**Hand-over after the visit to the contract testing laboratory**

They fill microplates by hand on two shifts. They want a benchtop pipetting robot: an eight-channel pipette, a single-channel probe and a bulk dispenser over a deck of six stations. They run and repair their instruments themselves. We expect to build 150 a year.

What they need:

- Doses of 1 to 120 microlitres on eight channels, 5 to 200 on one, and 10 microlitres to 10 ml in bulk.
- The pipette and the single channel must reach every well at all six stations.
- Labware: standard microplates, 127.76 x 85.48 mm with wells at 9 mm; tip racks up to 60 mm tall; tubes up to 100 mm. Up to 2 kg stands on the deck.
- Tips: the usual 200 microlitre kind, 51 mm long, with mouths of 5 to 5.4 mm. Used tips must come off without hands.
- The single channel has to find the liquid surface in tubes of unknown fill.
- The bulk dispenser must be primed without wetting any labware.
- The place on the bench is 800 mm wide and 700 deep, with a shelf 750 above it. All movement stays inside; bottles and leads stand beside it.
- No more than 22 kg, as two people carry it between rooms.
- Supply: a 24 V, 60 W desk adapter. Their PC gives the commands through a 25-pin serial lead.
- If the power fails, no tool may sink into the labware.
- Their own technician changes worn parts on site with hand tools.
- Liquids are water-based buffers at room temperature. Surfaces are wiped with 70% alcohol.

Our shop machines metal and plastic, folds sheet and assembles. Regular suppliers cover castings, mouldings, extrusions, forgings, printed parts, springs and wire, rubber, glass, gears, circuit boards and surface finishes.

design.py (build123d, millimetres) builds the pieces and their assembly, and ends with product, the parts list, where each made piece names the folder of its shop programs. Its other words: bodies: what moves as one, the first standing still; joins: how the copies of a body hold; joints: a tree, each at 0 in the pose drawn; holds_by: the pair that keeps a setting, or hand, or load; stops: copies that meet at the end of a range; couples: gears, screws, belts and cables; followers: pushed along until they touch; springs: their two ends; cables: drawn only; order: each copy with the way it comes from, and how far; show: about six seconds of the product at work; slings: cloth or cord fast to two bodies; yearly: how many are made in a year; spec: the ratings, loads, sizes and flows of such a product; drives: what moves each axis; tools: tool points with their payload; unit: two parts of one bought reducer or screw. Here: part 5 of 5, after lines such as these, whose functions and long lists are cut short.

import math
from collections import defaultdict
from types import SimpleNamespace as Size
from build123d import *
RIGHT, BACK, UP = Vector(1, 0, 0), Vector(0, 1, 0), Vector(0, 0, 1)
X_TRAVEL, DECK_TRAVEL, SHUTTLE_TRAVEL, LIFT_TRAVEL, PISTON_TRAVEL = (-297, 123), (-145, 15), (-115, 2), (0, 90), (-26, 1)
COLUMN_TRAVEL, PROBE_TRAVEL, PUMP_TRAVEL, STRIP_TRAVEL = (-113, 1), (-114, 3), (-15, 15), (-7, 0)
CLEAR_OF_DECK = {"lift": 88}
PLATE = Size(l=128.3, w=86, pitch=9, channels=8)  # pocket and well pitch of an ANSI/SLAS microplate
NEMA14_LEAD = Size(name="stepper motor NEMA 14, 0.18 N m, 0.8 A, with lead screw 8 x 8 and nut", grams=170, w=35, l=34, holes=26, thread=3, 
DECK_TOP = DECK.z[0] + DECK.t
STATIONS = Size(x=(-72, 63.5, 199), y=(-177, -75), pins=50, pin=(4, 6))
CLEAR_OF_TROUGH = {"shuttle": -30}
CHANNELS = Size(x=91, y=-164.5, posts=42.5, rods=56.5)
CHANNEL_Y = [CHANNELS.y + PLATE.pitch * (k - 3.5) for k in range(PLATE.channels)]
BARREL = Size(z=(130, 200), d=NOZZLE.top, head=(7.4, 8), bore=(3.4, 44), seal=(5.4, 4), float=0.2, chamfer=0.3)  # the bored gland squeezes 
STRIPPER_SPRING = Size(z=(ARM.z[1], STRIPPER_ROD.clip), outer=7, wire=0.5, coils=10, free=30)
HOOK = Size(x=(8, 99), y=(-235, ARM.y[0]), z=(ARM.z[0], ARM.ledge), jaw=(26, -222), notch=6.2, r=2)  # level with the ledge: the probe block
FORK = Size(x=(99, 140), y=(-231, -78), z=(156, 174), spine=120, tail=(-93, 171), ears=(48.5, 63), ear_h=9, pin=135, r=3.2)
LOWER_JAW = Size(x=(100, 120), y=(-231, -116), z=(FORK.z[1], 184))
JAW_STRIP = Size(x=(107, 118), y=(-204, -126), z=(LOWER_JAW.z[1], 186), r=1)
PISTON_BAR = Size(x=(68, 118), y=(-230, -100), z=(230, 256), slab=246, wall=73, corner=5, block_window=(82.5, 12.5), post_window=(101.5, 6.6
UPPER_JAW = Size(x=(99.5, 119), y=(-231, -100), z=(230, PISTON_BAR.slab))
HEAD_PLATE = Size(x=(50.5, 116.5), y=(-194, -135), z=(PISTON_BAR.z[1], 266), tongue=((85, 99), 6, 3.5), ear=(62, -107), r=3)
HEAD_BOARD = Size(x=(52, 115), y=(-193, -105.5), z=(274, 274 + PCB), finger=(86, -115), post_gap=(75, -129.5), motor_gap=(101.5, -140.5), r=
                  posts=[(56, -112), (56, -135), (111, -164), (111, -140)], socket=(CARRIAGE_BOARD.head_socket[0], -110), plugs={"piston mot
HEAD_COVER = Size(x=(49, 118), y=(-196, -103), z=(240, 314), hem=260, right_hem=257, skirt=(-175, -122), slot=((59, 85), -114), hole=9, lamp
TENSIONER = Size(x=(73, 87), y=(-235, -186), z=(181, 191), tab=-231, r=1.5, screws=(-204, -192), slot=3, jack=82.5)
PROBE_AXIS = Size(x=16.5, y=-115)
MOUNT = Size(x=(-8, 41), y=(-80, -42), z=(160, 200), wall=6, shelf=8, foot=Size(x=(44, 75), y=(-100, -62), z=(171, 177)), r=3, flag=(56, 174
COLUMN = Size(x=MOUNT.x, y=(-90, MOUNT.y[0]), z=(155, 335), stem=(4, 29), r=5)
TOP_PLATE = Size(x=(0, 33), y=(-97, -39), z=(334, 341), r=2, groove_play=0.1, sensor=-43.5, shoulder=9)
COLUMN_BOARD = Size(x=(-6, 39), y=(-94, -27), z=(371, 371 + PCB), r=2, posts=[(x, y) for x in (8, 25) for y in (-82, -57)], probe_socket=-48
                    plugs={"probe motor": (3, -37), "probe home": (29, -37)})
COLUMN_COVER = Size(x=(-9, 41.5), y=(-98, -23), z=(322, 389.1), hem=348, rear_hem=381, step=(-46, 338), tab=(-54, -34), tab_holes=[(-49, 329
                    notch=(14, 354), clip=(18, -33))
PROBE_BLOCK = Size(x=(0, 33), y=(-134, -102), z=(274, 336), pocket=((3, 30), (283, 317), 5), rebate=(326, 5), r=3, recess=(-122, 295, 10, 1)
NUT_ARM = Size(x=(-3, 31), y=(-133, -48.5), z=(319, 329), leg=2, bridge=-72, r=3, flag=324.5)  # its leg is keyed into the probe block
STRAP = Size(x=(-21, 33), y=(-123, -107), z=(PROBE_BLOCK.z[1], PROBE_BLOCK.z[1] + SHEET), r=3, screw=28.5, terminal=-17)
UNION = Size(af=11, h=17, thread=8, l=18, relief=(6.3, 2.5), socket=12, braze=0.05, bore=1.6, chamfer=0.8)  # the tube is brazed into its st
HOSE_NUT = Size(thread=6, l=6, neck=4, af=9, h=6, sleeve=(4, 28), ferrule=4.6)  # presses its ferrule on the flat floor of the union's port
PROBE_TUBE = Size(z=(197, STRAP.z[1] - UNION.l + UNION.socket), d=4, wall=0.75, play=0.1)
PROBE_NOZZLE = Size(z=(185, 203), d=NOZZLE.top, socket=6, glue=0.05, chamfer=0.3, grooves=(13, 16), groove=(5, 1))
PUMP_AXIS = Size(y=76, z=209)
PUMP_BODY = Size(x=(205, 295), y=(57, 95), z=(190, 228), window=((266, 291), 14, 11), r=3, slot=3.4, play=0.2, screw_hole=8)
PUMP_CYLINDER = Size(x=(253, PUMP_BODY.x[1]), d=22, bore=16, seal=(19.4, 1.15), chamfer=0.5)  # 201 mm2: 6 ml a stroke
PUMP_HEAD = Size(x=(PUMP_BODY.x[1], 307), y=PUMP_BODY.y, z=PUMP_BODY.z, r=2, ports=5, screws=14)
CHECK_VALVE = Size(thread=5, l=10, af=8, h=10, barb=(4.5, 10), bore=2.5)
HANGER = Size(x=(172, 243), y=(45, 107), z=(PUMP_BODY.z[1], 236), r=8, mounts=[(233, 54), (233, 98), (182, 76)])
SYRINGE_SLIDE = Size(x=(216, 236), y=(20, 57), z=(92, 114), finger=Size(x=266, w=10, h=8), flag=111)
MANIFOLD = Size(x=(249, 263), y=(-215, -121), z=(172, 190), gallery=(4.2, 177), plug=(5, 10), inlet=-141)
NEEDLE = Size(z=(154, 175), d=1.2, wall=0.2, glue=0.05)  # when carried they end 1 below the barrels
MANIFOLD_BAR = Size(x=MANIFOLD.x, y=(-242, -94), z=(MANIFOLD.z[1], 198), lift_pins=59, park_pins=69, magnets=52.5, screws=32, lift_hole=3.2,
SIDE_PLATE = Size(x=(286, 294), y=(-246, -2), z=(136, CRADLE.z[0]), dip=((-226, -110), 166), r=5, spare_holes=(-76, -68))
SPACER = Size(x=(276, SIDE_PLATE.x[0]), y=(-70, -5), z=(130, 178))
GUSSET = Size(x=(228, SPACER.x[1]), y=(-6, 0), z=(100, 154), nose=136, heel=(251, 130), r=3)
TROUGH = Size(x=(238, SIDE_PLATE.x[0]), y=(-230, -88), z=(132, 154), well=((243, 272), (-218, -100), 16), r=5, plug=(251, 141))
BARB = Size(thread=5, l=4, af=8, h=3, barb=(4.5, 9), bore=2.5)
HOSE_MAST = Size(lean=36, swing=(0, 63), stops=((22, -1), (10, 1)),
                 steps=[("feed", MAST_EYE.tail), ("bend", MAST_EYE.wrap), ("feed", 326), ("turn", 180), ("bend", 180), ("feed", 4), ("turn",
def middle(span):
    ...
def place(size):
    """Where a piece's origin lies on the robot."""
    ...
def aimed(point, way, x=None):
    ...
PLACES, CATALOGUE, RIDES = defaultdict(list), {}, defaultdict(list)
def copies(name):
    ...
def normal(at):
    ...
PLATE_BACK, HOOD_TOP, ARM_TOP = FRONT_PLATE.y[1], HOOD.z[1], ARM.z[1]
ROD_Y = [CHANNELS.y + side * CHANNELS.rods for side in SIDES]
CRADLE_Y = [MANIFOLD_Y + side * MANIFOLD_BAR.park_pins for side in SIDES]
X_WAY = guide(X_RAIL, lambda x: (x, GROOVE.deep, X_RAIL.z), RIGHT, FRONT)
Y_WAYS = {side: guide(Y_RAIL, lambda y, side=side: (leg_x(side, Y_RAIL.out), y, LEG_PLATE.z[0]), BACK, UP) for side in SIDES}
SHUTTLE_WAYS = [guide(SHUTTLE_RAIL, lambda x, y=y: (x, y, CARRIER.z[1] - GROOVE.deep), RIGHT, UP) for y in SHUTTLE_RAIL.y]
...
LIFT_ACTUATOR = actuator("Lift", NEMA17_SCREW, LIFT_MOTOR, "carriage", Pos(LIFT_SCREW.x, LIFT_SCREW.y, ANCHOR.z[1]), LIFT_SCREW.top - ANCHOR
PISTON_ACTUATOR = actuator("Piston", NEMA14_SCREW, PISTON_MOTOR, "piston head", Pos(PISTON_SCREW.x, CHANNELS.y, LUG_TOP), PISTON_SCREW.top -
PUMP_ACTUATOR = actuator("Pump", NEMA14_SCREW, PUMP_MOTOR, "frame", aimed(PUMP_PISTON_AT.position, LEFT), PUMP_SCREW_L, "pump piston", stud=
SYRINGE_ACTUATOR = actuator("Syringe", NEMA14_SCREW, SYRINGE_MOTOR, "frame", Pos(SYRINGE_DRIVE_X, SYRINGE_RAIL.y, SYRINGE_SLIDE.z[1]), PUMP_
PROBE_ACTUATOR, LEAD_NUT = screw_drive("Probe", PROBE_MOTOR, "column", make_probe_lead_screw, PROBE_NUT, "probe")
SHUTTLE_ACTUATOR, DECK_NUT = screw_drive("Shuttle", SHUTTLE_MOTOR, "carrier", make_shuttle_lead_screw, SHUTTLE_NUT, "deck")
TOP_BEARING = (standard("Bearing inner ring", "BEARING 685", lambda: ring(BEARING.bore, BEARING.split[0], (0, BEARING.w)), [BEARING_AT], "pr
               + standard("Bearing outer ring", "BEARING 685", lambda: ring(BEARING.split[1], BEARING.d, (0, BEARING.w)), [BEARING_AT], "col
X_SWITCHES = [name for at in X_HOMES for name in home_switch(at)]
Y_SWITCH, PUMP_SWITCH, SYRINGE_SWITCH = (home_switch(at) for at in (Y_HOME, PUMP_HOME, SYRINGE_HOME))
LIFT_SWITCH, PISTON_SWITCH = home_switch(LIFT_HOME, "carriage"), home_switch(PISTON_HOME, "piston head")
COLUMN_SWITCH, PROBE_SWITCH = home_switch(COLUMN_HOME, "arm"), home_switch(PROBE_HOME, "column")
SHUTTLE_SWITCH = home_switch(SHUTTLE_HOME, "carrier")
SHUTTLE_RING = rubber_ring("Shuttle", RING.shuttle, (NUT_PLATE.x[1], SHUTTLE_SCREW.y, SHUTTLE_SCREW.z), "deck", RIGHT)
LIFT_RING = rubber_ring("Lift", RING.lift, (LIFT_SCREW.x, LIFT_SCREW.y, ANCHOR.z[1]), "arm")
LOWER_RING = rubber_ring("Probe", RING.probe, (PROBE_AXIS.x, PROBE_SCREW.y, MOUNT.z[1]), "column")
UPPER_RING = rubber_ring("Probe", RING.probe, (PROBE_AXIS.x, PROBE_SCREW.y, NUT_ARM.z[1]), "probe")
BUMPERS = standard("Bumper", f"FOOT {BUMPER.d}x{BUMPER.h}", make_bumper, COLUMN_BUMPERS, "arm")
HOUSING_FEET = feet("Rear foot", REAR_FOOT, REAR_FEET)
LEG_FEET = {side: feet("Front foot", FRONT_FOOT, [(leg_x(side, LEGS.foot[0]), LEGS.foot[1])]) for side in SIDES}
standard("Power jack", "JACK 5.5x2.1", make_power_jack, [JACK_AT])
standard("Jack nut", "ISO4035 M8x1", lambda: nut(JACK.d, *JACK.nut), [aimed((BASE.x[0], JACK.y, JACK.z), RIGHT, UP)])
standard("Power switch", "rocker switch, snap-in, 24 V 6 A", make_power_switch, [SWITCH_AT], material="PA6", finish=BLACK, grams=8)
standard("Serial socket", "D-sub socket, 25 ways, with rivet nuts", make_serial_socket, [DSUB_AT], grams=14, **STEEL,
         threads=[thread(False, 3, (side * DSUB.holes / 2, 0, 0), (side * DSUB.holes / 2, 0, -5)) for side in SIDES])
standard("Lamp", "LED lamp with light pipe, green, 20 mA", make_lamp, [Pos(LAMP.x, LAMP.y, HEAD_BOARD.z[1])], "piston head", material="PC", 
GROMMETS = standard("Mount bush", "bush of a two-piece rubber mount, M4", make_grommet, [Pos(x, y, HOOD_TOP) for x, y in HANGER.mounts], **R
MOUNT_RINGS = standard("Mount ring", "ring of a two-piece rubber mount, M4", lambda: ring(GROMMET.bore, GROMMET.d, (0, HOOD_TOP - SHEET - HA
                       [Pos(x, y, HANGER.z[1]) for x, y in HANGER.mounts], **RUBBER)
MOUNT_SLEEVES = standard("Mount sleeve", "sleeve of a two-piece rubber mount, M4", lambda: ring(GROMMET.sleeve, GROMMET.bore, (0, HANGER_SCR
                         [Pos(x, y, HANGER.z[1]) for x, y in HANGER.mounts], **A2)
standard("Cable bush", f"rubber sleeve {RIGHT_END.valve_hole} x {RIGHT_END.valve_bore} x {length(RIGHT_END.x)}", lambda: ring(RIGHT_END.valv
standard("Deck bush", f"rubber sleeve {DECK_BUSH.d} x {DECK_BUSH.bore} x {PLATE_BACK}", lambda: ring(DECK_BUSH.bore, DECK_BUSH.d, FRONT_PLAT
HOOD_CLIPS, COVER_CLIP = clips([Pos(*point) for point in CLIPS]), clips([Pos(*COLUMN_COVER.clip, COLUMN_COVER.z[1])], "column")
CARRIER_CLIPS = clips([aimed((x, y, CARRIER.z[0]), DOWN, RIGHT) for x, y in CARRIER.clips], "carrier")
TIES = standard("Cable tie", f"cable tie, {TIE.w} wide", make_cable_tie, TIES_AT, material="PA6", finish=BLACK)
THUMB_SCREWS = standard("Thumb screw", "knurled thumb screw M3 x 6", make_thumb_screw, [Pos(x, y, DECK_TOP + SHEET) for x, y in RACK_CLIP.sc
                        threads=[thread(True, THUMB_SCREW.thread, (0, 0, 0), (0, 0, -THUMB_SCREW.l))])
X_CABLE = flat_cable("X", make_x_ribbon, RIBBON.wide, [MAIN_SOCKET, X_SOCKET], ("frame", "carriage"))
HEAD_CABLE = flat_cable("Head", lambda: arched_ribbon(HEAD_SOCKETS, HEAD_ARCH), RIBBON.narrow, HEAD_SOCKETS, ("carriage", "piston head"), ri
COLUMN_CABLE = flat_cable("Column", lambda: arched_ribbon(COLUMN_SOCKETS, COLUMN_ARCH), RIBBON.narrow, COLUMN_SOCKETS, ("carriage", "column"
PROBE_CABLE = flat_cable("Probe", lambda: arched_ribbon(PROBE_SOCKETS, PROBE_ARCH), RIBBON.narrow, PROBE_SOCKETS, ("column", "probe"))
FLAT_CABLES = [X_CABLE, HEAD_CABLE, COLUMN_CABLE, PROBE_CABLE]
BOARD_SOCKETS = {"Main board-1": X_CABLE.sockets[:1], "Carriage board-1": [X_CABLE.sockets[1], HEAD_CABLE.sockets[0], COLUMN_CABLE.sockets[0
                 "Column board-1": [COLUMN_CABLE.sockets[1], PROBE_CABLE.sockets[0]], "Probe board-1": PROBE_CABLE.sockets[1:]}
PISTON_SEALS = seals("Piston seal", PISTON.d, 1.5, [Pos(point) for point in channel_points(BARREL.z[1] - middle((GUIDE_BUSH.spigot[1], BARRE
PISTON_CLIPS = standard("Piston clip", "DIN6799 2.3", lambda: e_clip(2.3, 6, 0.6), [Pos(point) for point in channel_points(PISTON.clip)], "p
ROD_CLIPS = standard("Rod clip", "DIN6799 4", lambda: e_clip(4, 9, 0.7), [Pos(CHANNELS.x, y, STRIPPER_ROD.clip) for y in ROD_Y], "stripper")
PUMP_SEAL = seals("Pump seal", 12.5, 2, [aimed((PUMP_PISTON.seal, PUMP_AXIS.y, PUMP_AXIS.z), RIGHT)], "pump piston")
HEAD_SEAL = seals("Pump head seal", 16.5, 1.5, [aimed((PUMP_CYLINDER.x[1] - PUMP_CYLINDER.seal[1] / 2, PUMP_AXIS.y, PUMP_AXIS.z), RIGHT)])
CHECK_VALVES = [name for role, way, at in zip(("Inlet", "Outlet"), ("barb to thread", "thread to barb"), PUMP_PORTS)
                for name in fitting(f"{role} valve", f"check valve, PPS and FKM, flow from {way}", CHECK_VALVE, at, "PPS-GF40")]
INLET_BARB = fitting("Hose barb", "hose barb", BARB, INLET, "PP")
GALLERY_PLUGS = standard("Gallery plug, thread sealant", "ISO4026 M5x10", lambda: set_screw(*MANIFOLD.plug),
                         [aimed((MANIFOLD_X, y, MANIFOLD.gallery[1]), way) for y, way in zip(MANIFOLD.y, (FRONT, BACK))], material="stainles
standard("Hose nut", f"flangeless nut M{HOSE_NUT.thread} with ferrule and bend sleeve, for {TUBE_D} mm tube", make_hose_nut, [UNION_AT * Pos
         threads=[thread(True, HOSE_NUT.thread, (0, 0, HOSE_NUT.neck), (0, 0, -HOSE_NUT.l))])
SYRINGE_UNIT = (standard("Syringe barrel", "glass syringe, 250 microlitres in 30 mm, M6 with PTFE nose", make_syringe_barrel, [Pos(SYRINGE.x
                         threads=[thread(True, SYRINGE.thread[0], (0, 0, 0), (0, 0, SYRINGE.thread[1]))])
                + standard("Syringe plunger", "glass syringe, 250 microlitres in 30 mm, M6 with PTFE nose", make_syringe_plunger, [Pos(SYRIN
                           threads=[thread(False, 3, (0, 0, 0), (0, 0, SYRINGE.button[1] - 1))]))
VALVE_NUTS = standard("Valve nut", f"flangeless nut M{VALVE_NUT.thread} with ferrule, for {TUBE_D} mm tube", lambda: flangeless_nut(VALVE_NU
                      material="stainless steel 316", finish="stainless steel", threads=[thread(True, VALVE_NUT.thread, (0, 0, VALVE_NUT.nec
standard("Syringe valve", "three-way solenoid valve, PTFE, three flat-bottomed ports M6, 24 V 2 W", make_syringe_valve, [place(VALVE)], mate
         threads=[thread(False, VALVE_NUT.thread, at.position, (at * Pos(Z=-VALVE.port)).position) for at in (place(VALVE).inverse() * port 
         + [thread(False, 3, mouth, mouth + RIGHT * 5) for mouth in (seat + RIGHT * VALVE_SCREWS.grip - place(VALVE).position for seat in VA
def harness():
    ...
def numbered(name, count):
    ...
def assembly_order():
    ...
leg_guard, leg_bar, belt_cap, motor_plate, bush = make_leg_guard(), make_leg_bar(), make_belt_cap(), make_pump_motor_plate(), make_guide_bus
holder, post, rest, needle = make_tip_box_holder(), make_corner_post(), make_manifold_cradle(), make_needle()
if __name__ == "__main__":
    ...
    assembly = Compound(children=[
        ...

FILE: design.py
        place(HOOK) * make_tip_hook(),  # Tip hook-1
        place(TENSIONER) * make_tensioner(),  # Tensioner-1
        place(FORK) * make_manifold_fork(),  # Manifold fork-1
        place(LOWER_JAW) * make_lower_jaw(),  # Lower jaw-1
        place(JAW_STRIP) * make_jaw_strip(),  # Jaw strip-1
        place(PISTON_BAR) * make_piston_bar(),  # Piston bar-1
        place(UPPER_JAW) * make_upper_jaw(),  # Upper jaw-1
        place(HEAD_PLATE) * make_head_plate(),  # Head plate-1
        place(HEAD_BOARD) * make_head_board(),  # Head board-1
        place(HEAD_COVER) * make_head_cover(),  # Head cover-1
        place(MOUNT) * make_column_mount(),  # Column mount-1
        COLUMN_CAP * make_column_belt_seat(),  # Column belt seat-1
        place(COLUMN) * make_column(),  # Column-1
        place(TOP_PLATE) * make_column_top(),  # Column top-1
        place(COLUMN_BOARD) * make_column_board(),  # Column board-1
        place(COLUMN_COVER) * make_column_cover(),  # Column cover-1
        place(PROBE_BLOCK) * make_probe_block(),  # Probe block-1
        PROBE_BOARD_AT * make_probe_board(),  # Probe board-1
        place(NUT_ARM) * make_nut_arm(),  # Nut arm-1
        place(STRAP) * make_probe_strap(),  # Probe strap-1
        UNION_AT * Pos(Z=-UNION.l) * make_probe_union(),  # Probe union-1
        Pos(PROBE_AXIS.x, PROBE_AXIS.y, PROBE_TUBE.z[0]) * make_probe_tube(),  # Probe tube-1
        Pos(PROBE_AXIS.x, PROBE_AXIS.y, PROBE_NOZZLE.z[0]) * make_probe_nozzle(),  # Probe nozzle-1
        *[at * motor_plate for at in (PUMP_MOTOR, SYRINGE_MOTOR)],  # Pump motor plate
        place(HANGER) * make_pump_hanger(),  # Pump hanger-1
        place(PUMP_BODY) * make_pump_body(),  # Pump body-1
        aimed((PUMP_CYLINDER.x[0], PUMP_AXIS.y, PUMP_AXIS.z), RIGHT) * make_pump_cylinder(),  # Pump cylinder-1
        PUMP_PISTON_AT * make_pump_piston(),  # Pump piston-1
        place(PUMP_HEAD) * make_pump_head(),  # Pump head-1
        place(SYRINGE_SLIDE) * make_syringe_slide(),  # Syringe slide-1
        place(GUSSET) * make_trough_gusset(),  # Trough gusset-1
        place(SPACER) * make_trough_spacer(),  # Trough spacer-1
        place(SIDE_PLATE) * make_trough_arm(),  # Trough arm-1
        *[place(cradle(y)) * rest for y in CRADLE_Y],  # Manifold cradle
        place(TROUGH) * make_trough(),  # Trough-1
        place(MANIFOLD) * make_manifold(),  # Manifold-1
        *[Pos(point) * needle for point in needle_points(NEEDLE.z[0])],  # Needle
        place(MANIFOLD_BAR) * make_manifold_bar(),  # Manifold bar-1
        TUBE_MAST_AT * make_tube_mast(),  # Tube mast-1
        HOSE_MAST_AT * make_hose_mast(),  # Hose mast-1
        *copies("Buffer M5"),  # Buffer M5
        *copies("Leg washer"),  # Leg washer
        *copies("Buffer M4"),  # Buffer M4
        *copies("Magnet"),  # Magnet
        *copies("Sealing ring"),  # Sealing ring
        *copies("X rail"),  # X rail
        *copies("X guide block"),  # X guide block
        *copies("Y rail"),  # Y rail
        *copies("Y guide block"),  # Y guide block
        *copies("Shuttle rail"),  # Shuttle rail
        *copies("Shuttle guide block"),  # Shuttle guide block
        *copies("Lift rail"),  # Lift rail
        *copies("Lift guide block"),  # Lift guide block
        *copies("Piston rail"),  # Piston rail
        *copies("Piston guide block"),  # Piston guide block
        *copies("Column rail"),  # Column rail
        *copies("Column guide block"),  # Column guide block
        *copies("Probe rail"),  # Probe rail
        *copies("Probe guide block"),  # Probe guide block
        *copies("Syringe rail"),  # Syringe rail
        *copies("Syringe guide block"),  # Syringe guide block
        *copies("X motor"),  # X motor
        *copies("X motor shaft"),  # X motor shaft
        *copies("X pulley"),  # X pulley
        *copies("X idler"),  # X idler
        *copies("X idler sleeve"),  # X idler sleeve
        *copies("X belt"),  # X belt
        *copies("Y motor"),  # Y motor
        *copies("Y motor shaft"),  # Y motor shaft
        *copies("Y pulley"),  # Y pulley
        *copies("Y idler"),  # Y idler
        *copies("Y idler sleeve"),  # Y idler sleeve
        *copies("Y belt"),  # Y belt
        *copies("Column motor"),  # Column motor
        *copies("Column motor shaft"),  # Column motor shaft
        *copies("Column pulley"),  # Column pulley
        *copies("Column idler"),  # Column idler
        *copies("Column idler sleeve"),  # Column idler sleeve
        *copies("Column belt"),  # Column belt
        *copies("Lift motor"),  # Lift motor
        *copies("Lift screw"),  # Lift screw
        *copies("Piston motor"),  # Piston motor
        *copies("Piston screw"),  # Piston screw
        *copies("Pump motor"),  # Pump motor
        *copies("Pump screw"),  # Pump screw
        *copies("Syringe motor"),  # Syringe motor
        *copies("Syringe screw"),  # Syringe screw
        *copies("Probe motor"),  # Probe motor
        *copies("Probe lead screw"),  # Probe lead screw
        *copies("Probe nut"),  # Probe nut
        *copies("Shuttle motor"),  # Shuttle motor
        *copies("Shuttle lead screw"),  # Shuttle lead screw
        *copies("Shuttle nut"),  # Shuttle nut
        *copies("Bearing inner ring"),  # Bearing inner ring
        *copies("Bearing outer ring"),  # Bearing outer ring
        *copies("Home switch"),  # Home switch
        *copies("Shuttle stop ring"),  # Shuttle stop ring
        *copies("Lift stop ring"),  # Lift stop ring
        *copies("Probe stop ring"),  # Probe stop ring
        *copies("Bumper"),  # Bumper
        *copies("Rear foot"),  # Rear foot
        *copies("Front foot"),  # Front foot
        *copies("Power jack"),  # Power jack
        *copies("Jack nut"),  # Jack nut
        *copies("Power switch"),  # Power switch
        *copies("Serial socket"),  # Serial socket
        *copies("Lamp"),  # Lamp
        *copies("Mount bush"),  # Mount bush
        *copies("Mount ring"),  # Mount ring
        *copies("Mount sleeve"),  # Mount sleeve
        *copies("Cable bush"),  # Cable bush
        *copies("Deck bush"),  # Deck bush
        *copies("Tube clip"),  # Tube clip
        *copies("Cable tie"),  # Cable tie
        *copies("Thumb screw"),  # Thumb screw
        *copies("X flat cable"),  # X flat cable
        *copies("Flat cable socket 24"),  # Flat cable socket 24
        *copies("Flat cable plug 24"),  # Flat cable plug 24
        *copies("Head flat cable"),  # Head flat cable
        *copies("Flat cable socket 18"),  # Flat cable socket 18
        *copies("Flat cable plug 18"),  # Flat cable plug 18
        *copies("Column flat cable"),  # Column flat cable
        *copies("Probe flat cable"),  # Probe flat cable
        *copies("Piston seal"),  # Piston seal
        *copies("Piston clip"),  # Piston clip
        *copies("Rod clip"),  # Rod clip
        *copies("Pump seal"),  # Pump seal
        *copies("Pump head seal"),  # Pump head seal
        *copies("Inlet valve"),  # Inlet valve
        *copies("Outlet valve"),  # Outlet valve
        *copies("Hose barb"),  # Hose barb
        *copies("Gallery plug, thread sealant"),  # Gallery plug, thread sealant
        *copies("Hose nut"),  # Hose nut
        *copies("Syringe barrel"),  # Syringe barrel
        *copies("Syringe plunger"),  # Syringe plunger
        *copies("Valve nut"),  # Valve nut
        *copies("Syringe valve"),  # Syringe valve
        *copies("Button screw M3x6"),  # Button screw M3x6
        *copies("Button screw M3x8"),  # Button screw M3x8
        *copies("Button screw M3x10"),  # Button screw M3x10
        *copies("Button screw M3x12"),  # Button screw M3x12
        *copies("Button screw M5x30"),  # Button screw M5x30
        *copies("Button screw M5x35"),  # Button screw M5x35
        *copies("Cap screw M2.5x8"),  # Cap screw M2.5x8
        *copies("Cap screw M2.5x12"),  # Cap screw M2.5x12
        *copies("Cap screw M2.5x16"),  # Cap screw M2.5x16
        *copies("Cap screw M3x6"),  # Cap screw M3x6
        *copies("Cap screw M3x8"),  # Cap screw M3x8
        *copies("Cap screw M3x8, thread lock"),  # Cap screw M3x8, thread lock
        *copies("Cap screw M3x10"),  # Cap screw M3x10
        *copies("Cap screw M3x12"),  # Cap screw M3x12
        *copies("Cap screw M3x14"),  # Cap screw M3x14
        *copies("Cap screw M3x16"),  # Cap screw M3x16
        *copies("Cap screw M3x20"),  # Cap screw M3x20
        *copies("Cap screw M3x30"),  # Cap screw M3x30
        *copies("Cap screw M3x30, thread lock"),  # Cap screw M3x30, thread lock
        *copies("Cap screw M4x8"),  # Cap screw M4x8
        *copies("Cap screw M4x10"),  # Cap screw M4x10
        *copies("Cap screw M4x12"),  # Cap screw M4x12
        *copies("Cap screw M4x12, thread lock"),  # Cap screw M4x12, thread lock
        *copies("Cap screw M4x16"),  # Cap screw M4x16
        *copies("Cap screw M4x20"),  # Cap screw M4x20
        *copies("Cap screw M4x30"),  # Cap screw M4x30
        *copies("Cap screw M5x12"),  # Cap screw M5x12
        *copies("Cap screw M5x12, thread lock"),  # Cap screw M5x12, thread lock
        *copies("Cap screw M5x14, thread lock"),  # Cap screw M5x14, thread lock
        *copies("Cap screw M5x20"),  # Cap screw M5x20
        *copies("Clinch nut M3"),  # Clinch nut M3
        *copies("Clinch nut M4"),  # Clinch nut M4
        *copies("Clinch standoff"),  # Clinch standoff
        *copies("Countersunk screw M3x8"),  # Countersunk screw M3x8
        *copies("Countersunk screw M3x10"),  # Countersunk screw M3x10
        *copies("Countersunk screw M4x12"),  # Countersunk screw M4x12
        *copies("Countersunk screw M4x16"),  # Countersunk screw M4x16
        *copies("Dowel 3x8"),  # Dowel 3x8
        *copies("Dowel 3x12"),  # Dowel 3x12
        *copies("Dowel 3x16"),  # Dowel 3x16
        *copies("Dowel 3x20"),  # Dowel 3x20
        *copies("Dowel 3x24"),  # Dowel 3x24
        *copies("Dowel 3x28"),  # Dowel 3x28
        *copies("Dowel 4x6"),  # Dowel 4x6
        *copies("Dowel 4x10"),  # Dowel 4x10
        *copies("Nut M3"),  # Nut M3
        *copies("Nut M5"),  # Nut M5
        *copies("Pan screw M2x6"),  # Pan screw M2x6
        *copies("Pan screw M3x6, thread lock"),  # Pan screw M3x6, thread lock
        *copies("Pan screw M3x8"),  # Pan screw M3x8
        *copies("Pan screw M3x8, thread lock"),  # Pan screw M3x8, thread lock
        *copies("Pan screw M3x14"),  # Pan screw M3x14
        *copies("Pan screw M3x20"),  # Pan screw M3x20
        *copies("Pan screw M4x6"),  # Pan screw M4x6
        *copies("Pan screw M4x8"),  # Pan screw M4x8
        *copies("Pan screw M4x10, thread lock"),  # Pan screw M4x10, thread lock
        *copies("Pan screw M4x16"),  # Pan screw M4x16
        *copies("Pan screw M4x20"),  # Pan screw M4x20
        *copies("Pillar M3x5"),  # Pillar M3x5
        *copies("Pillar M3x8"),  # Pillar M3x8
        *copies("Pillar M3x15"),  # Pillar M3x15
        *copies("Pillar M3x30"),  # Pillar M3x30
        *copies("Pillar M4x35"),  # Pillar M4x35
        *copies("Set screw M3x4, thread lock"),  # Set screw M3x4, thread lock
        *copies("Washer M3"),  # Washer M3
        *copies("Washer M4"),  # Washer M4
        *copies("Washer M5"),  # Washer M5
        *copies("Wave washer M4"),  # Wave washer M4
    ])


def made(material, finish, *names):
    return {name: {"folder": name.lower().replace(" ", "_"), "material": material, "finish": finish} for name in names}


def slide(name, on, moves, at, axis, travel, **words):
    return {"name": name, "type": "slide", "on": on, "moves": moves, "at": list(at), "axis": list(axis), "range": list(travel), **words}


def spindle(name, on, at):
    return {"name": name, "type": "hinge", "on": on, "moves": name, "at": list(at.position), "axis": list(normal(at))}


def stops(joint, travel, lower, upper):
    return [{"joint": joint, "at": at, "between": list(pair)} for at, pair in zip(travel, (lower, upper))]


def drive(joint, by, rated, peak, speed):
    return {"joint": joint, "by": list(by), "rated": rated, "peak": peak, "speed": speed}


def flow(mouth, outlet, bore, bar=1):
    return {"of": "water", "bar": bar, "in": list(mouth), "out": list(outlet), "bore": bore}


def joined(names, to, how):
    return [[name, to, how] for name in names]


ANODISED, VIOLET = "#1b1b1e anodised aluminium", "#37333f anodised aluminium"
MADE_ON = {
    "carrier": ["Deck carrier-1", "Belt cap-2", "Y belt seat-1", "Shuttle bracket-1"],
    "deck": ["Saddle-1", "Nut plate-1", "Deck box-1", "Deck-1", "Rack clip-1",
             *numbered("Tip box holder", len(TIP_HOLDERS)), "Plate holder-1", *numbered("Corner post", len(POSTS))],
    "carriage": ["Carriage plate-1", "Belt cap-1", "Lift motor plate-1", "Board bracket-1", "Carriage board-1", "Carriage cover-1"],
    "arm": ["Arm-1", "Screw anchor-1", *numbered("Barrel", PLATE.channels), *numbered("Guide bush", PLATE.channels), *numbered("Barrel spring", PLATE.channels), "Pipette body-1",
            *numbered("Stripper spring", 2), "Tip hook-1", "Tensioner-1", "Manifold fork-1", "Lower jaw-1", "Jaw strip-1"],
    "stripper": ["Stripper-1", *numbered("Stripper rod", 2)],
    "piston head": ["Piston bar-1", "Upper jaw-1", *numbered("Piston", PLATE.channels), "Head plate-1", "Head board-1", "Head cover-1"],
    "column": ["Column mount-1", "Column belt seat-1", "Belt cap-3", "Column-1", "Column top-1", "Column board-1", "Column cover-1"],
    "probe": ["Probe block-1", "Probe board-1", "Nut arm-1", "Probe strap-1", "Probe union-1", "Probe tube-1", "Probe nozzle-1"],
    "pump piston": ["Pump piston-1"],
    "syringe slide": ["Syringe slide-1"],
    "hose mast": ["Hose mast-1"]}

product = {
    "name": "Benchtop pipetting robot",
    "yearly": 150,

    "pieces": {
        **made("aluminium 6061-T6", ANODISED, "Front plate", "Base plate", "Right end", "Cable clamp", "Left leg plate", "Right leg plate", "Left sole", "Right sole", "Left leg end", "Right leg end",
               "Leg guard", "Leg bar", "Y motor bracket", "Deck carrier", "Belt cap", "Y belt seat", "Shuttle bracket", "Saddle", "Nut plate", "Carriage plate", "Lift motor plate", "Arm", "Pipette body", "Stripper",
               "Tip hook", "Tensioner", "Manifold fork", "Piston bar", "Head plate", "Column mount", "Column belt seat", "Column", "Column top", "Nut arm", "Pump motor plate",
               "Pump hanger", "Pump body", "Syringe slide", "Trough gusset", "Trough spacer", "Trough arm", "Manifold cradle", "Manifold bar"),
        **made("aluminium 6061-T6", "#c0202a anodised aluminium", "Screw anchor"),
        **made("aluminium 5052-H32", ANODISED, "Hood", "Rear panel", "Left end", "Left leg cover", "Right leg cover", "Deck box", "Deck", "Rack clip", "Board bracket"),
        **made("aluminium 5052-H32", VIOLET, "Carriage cover", "Head cover", "Column cover"),
        **made("acetal (POM)", BLACK, "Tip box holder", "Plate holder", "Probe block", "Jaw strip"),
        **made("acetal (POM)", "white plastic", "Lower jaw", "Upper jaw", "Guide bush"),
        **made("PA12", BLACK, "Corner post"),
        **made("PP", "#e6e6e2 plastic", "Trough", "Pump head"),
        **made("PPSU", "#c79a4a plastic", "Manifold", "Pump piston"),
        **made("stainless steel 316", "stainless steel", "Barrel", "Piston", "Probe union", "Probe tube", "Probe nozzle", "Pump cylinder", "Needle"),
        **made("stainless steel 304", "stainless steel", "Stripper rod", "Barrel spring", "Stripper spring", "Probe strap"),
        **made("stainless spring steel 301", "stainless steel", "Tube mast", "Hose mast"),
        **made("FR4", "green plastic", "Main board", "Carriage board", "Head board", "Column board"),
        **made("FR4", "#3c4f6e plastic", "Probe board"),
        **{name: words for name, (model, words) in CATALOGUE.items()}},
    "bodies": {body: MADE_ON.get(body, []) + RIDES[body] for body in {**RIDES, **MADE_ON}},
    "joins": [
        *joined([name for s in HOOD_NUTS for name in s.nuts], "Hood-1", "press"),
        *joined(HOOD_LEFT_SCREWS.nuts, "Left end-1", "press"), *joined(DECK_SCREWS.nuts, "Deck box-1", "press"), *joined(BRACKET_STANDOFFS, "Board bracket-1", "press"),
        *[join for pins, piece in ((Y_FLAG, "Deck carrier-1"), (STATION_PINS, "Deck-1"), (LIFT_FLAG, "Screw anchor-1"), (PISTON_FLAG, "Pipette body-1"), (FORK_PINS, "Manifold fork-1"),
                                   (COLUMN_FLAG, "Column mount-1"), (PROBE_FLAG, "Nut arm-1"), (SYRINGE_FLAG, "Syringe slide-1"), (SHUTTLE_FLAG, "Saddle-1"), (PIPETTE_BODY_PINS, "Arm-1"), (FORK_DOWELS, "Arm-1"),
                                   (LEG_PINS[-1], "Front plate-1"), (LEG_PINS[1], "Front plate-1"), (GUSSET_PINS, "Front plate-1"), (SIDE_PLATE_PINS, "Trough spacer-1"), (CRADLE_DOWELS, "Trough arm-1"))
          for join in joined(pins.names, piece, "press")],
        *[[name, f"Manifold cradle-{k}", "press"] for k, name in enumerate(CRADLE_PINS.names, 1)],
        *joined(numbered("Needle", PLATE.channels), "Manifold-1", "glue"), *joined(PUMP_FLAG.names, "Pump piston-1", "glue"),
        [TOP_BEARING[0], "Probe lead screw-1", "press"], [TOP_BEARING[1], "Column top-1", "press"],
        ["Probe tube-1", "Probe union-1", "braze"], *joined(FORK_MAGNETS.names, "Manifold fork-1", "glue"), *joined(BAR_MAGNETS.names, "Manifold bar-1", "glue"),
        ["Deck bush-1", "Front plate-1", "glue"], *joined(COVER_CLIP, "Column cover-1", "glue"), *joined(CARRIER_CLIPS, "Deck carrier-1", "glue"), *joined(SHUTTLE_RING, "Nut plate-1", "glue"),
        ["Probe nozzle-1", "Probe tube-1", "glue"], ["Power switch-1", "Left end-1", "snap"],
        ["Cable bush-1", "Right end-1", "glue"], *joined(HOOD_CLIPS, "Hood-1", "glue"), *joined(TIES, "Tube mast-1", "tie"), *joined(BUMPERS, "Arm-1", "glue"),
        *joined(LIFT_RING, "Screw anchor-1", "glue"), *joined(LOWER_RING, "Column mount-1", "glue"), *joined(UPPER_RING, "Nut arm-1", "glue"),
        *[join for name, sockets in BOARD_SOCKETS.items() for join in joined(sockets, name, "solder")], ["Lamp-1", "Head board-1", "solder"],
        *[[plug, socket, "snap"] for s in FLAT_CABLES for plug, socket in zip(s.plugs, s.sockets)],
        *joined([*numbered("Tip box holder", len(TIP_HOLDERS)), "Plate holder-1"], "Deck-1", "rests"),
        *[["Manifold bar-1", name, "rests"] for name in numbered("Manifold cradle", 2)]],
    "joints": [
        slide("X", "frame", "carriage", X_WAY.block.position, RIGHT, X_TRAVEL, after=CLEAR_OF_DECK),
        slide("Y", "frame", "carrier", Y_WAYS[1].block.position, BACK, DECK_TRAVEL, after=CLEAR_OF_DECK),
        slide("shuttle", "carrier", "deck", SHUTTLE_WAYS[0].block.position, RIGHT, SHUTTLE_TRAVEL, after=CLEAR_OF_DECK),
        slide("lift", "carriage", "arm", LIFT_WAY.block.position, UP, LIFT_TRAVEL),
        slide("pistons", "arm", "piston head", PISTON_MOTOR.position, UP, PISTON_TRAVEL),
        slide("stripper", "arm", "stripper", (CHANNELS.x, ROD_Y[0], ARM_TOP), UP, STRIP_TRAVEL),
        slide("column", "arm", "column", COLUMN_WAY.block.position, BACK, COLUMN_TRAVEL, after=CLEAR_OF_DECK),
        slide("probe", "column", "probe", PROBE_WAY.block.position, UP, PROBE_TRAVEL, after=CLEAR_OF_DECK),
        slide("syringe", "frame", "syringe slide", SYRINGE_WAY.block.position, UP, PUMP_TRAVEL),
        slide("pump", "frame", "pump piston", PUMP_PISTON_AT.position, RIGHT, PUMP_TRAVEL),
        {**spindle("hose mast", "frame", MAST_PIVOT), "range": list(HOSE_MAST.swing), "holds_by": [*MAST_WASHER, "Hose mast-1"]},
        spindle("probe screw", "column", PROBE_MOTOR), spindle("shuttle screw", "carrier", SHUTTLE_MOTOR),
        *[spindle(f"{s.name} {wheel}", s.body, at) for s in BELT_DRIVES for wheel, at in (("rotor", s.pulley_at), ("idler", s.idler_at))]],
    "stops": [
        # The stripper's way down ends with that of the pistons, whose bar pushes it
        *stops("X", X_TRAVEL, *[(X_GUIDE[1], name) for name in X_STOPS.washers]),
        *stops("Y", DECK_TRAVEL, *[(Y_GUIDES[1][1], name) for name in Y_STOPS.washers]),
        *stops("shuttle", SHUTTLE_TRAVEL, (SHUTTLE_GUIDES[0][2], *SHUTTLE_STOP.washers), (*SHUTTLE_RING, "Shuttle bracket-1")),
        *stops("lift", LIFT_TRAVEL, ("Screw anchor-1", *LIFT_STOP.washers), (*LIFT_RING, "Lift motor-1")),
        *stops("pistons", PISTON_TRAVEL, ("Piston bar-1", "Pipette body-1"), ("Piston bar-1", *PISTON_STOP.washers)),
        {"joint": "stripper", "at": STRIP_TRAVEL[1], "between": ["Stripper-1", "Arm-1"]},
        *stops("column", COLUMN_TRAVEL, *[(COLUMN_GUIDE[1], name) for name in BUMPERS]),
        *stops("probe", PROBE_TRAVEL, (*LEAD_NUT, *LOWER_RING), (*UPPER_RING, "Column top-1")),
        *stops("syringe", PUMP_TRAVEL, *[("Syringe slide-1", "Right end-1")] * 2),
        *stops("pump", PUMP_TRAVEL, ("Pump piston-1", "Pump body-1"), ("Pump piston-1", "Pump head-1")),
        *stops("hose mast", HOSE_MAST.swing, *[("Hose mast-1", name) for name in MAST_STOPS.names])],
    "couples": [
        *[{"follows": f"{s.name} rotor", "drive": joint, "ratio": sense * 360 / s.lead, "between": [*s.pulley, cap], "belt": s.belt[0]}
          for s, joint, sense, cap in zip(BELT_DRIVES, ("X", "Y", "column"), (-1, 1, -1), numbered("Belt cap", 3))],
        *[{"follows": f"{s.name} idler", "drive": f"{s.name} rotor", "between": [s.idler[0], *s.pulley], "belt": s.belt[0]} for s in BELT_DRIVES],
        {"follows": "probe screw", "drive": "probe", "ratio": -360 / NEMA14_LEAD.lead, "between": ["Probe lead screw-1", *LEAD_NUT], "unit": True},
        {"follows": "shuttle screw", "drive": "shuttle", "ratio": 360 / NEMA14_LEAD.lead, "between": ["Shuttle lead screw-1", *DECK_NUT], "unit": True}],
    "followers": [{"joint": "stripper", "between": ["Stripper rod-1", "Piston bar-1"], "toward": 1}],
    "springs": [{"copy": f"Stripper spring-{k}", "from": ["arm", [CHANNELS.x, y, STRIPPER_SPRING.z[0]]], "to": ["stripper", [CHANNELS.x, y, STRIPPER_SPRING.z[1]]]} for k, y in enumerate(ROD_Y, 1)],
    # The flat cables are fast at both ends in their latching plugs, and bend freely between them
    "slings": [[*s.cable, *s.bodies] for s in FLAT_CABLES],
    # Supply: 24 V, 2.5 A from the desk adapter, through the jack, the rocker switch and a 3.15 A fuse; the switch cuts all drives, and there is no stop button.
    # The main board makes 5 V, 0.3 A for the controller, the RS-232 port, the home switches, the lamp and the level sensor.
    # Its nine chopper drivers, each good for 2 A at 24 V, feed: X (1.5 A), Y (1.2 A), shuttle (0.8 A), syringe and pump (0.57 A) by their own leads;
    # lift (1 A) and column (0.67 A) by the X flat cable, the carriage board and a lead; pistons (0.57 A) on by the head flat cable and the head board;
    # probe (0.8 A) on by the column flat cable and the column board. Each home switch reaches a controller input by the way of its motor.
    # The level signal comes from the probe board by the probe flat cable. A transistor on the main board switches the valve (24 V, 0.08 A).
    "cables": harness(),
    # Forces hold at the slow feeds that seat tips and start pistons. At top speed the lift makes 6000 full steps a second, shuttle and probe 2000, and the pumps under 1600
    "drives": [drive("X", X_DRIVE.motor, 45, 70, 250), drive("Y", Y_DRIVE.motor, 35, 55, 200), drive("shuttle", SHUTTLE_ACTUATOR, 45, 60, 80),
               drive("lift", LIFT_ACTUATOR, 150, 220, 60), drive("pistons", PISTON_ACTUATOR, 100, 200, 20),
               drive("column", COLUMN_DRIVE.motor, 8, 11, 150), drive("probe", PROBE_ACTUATOR, 45, 60, 80), drive("syringe", SYRINGE_ACTUATOR, 100, 200, 20), drive("pump", PUMP_ACTUATOR, 100, 200, 15)],

    "tools": [{"on": "Barrel-4", "at": [CHANNELS.x, CHANNEL_Y[3], BARREL.z[0]], "payload_kg": 0.2},
              {"on": "Probe nozzle-1", "at": [PROBE_AXIS.x, PROBE_AXIS.y, PROBE_NOZZLE.z[0]], "payload_kg": 0.01},
              {"on": "Deck-1", "at": [STATIONS.x[1], middle(STATIONS.y), DECK_TOP], "payload_kg": 2}],
    "order": assembly_order(),
    "show": [{"move": {**CLEAR_OF_DECK, "pistons": -17, "syringe": -12, "pump": -14}, "seconds": 1.5},
             {"move": {**CLEAR_OF_TROUGH, "X": STATIONS.x[0] + CLEAR_OF_TROUGH["shuttle"] + PLATE.pitch / 2 - CHANNELS.x, "Y": CHANNELS.y - STATIONS.y[1], "column": -60}, "seconds": 0.8},
             {"move": {"lift": 70.5, "probe": -30}, "seconds": 0.4},
             {"move": {"pistons": 0, "syringe": 6, "pump": 0, "probe": -60}, "seconds": 1},
             {"move": {**CLEAR_OF_DECK, "probe": 0}, "seconds": 0.8},
             {"move": {"shuttle": SHUTTLE_TRAVEL[0], "X": STATIONS.x[2] + SHUTTLE_TRAVEL[0] + 5.5 * PLATE.pitch - CHANNELS.x, "Y": CHANNELS.y - STATIONS.y[0], "column": 0}, "seconds": 1.1},
             {"move": {"lift": 24, "pistons": -17, "syringe": -12}, "seconds": 1.1}],
    "spec": {"grams": 18000, "size": [640, None, None], "volts": 24, "watts": 60,
             "flows": [flow(*[(at * Pos(Z=CHECK_VALVE.h)).position for at in PUMP_PORTS], 2),
                       flow((INLET * Pos(Z=BARB.h)).position, needle_points(NEEDLE.z[0] + 1)[0], 0.7),
                       flow(UNION_AT.position + UP * (UNION.h + HOSE_NUT.neck), (PROBE_AXIS.x, PROBE_AXIS.y, PROBE_NOZZLE.z[0] + 1), 1.5)]},
}
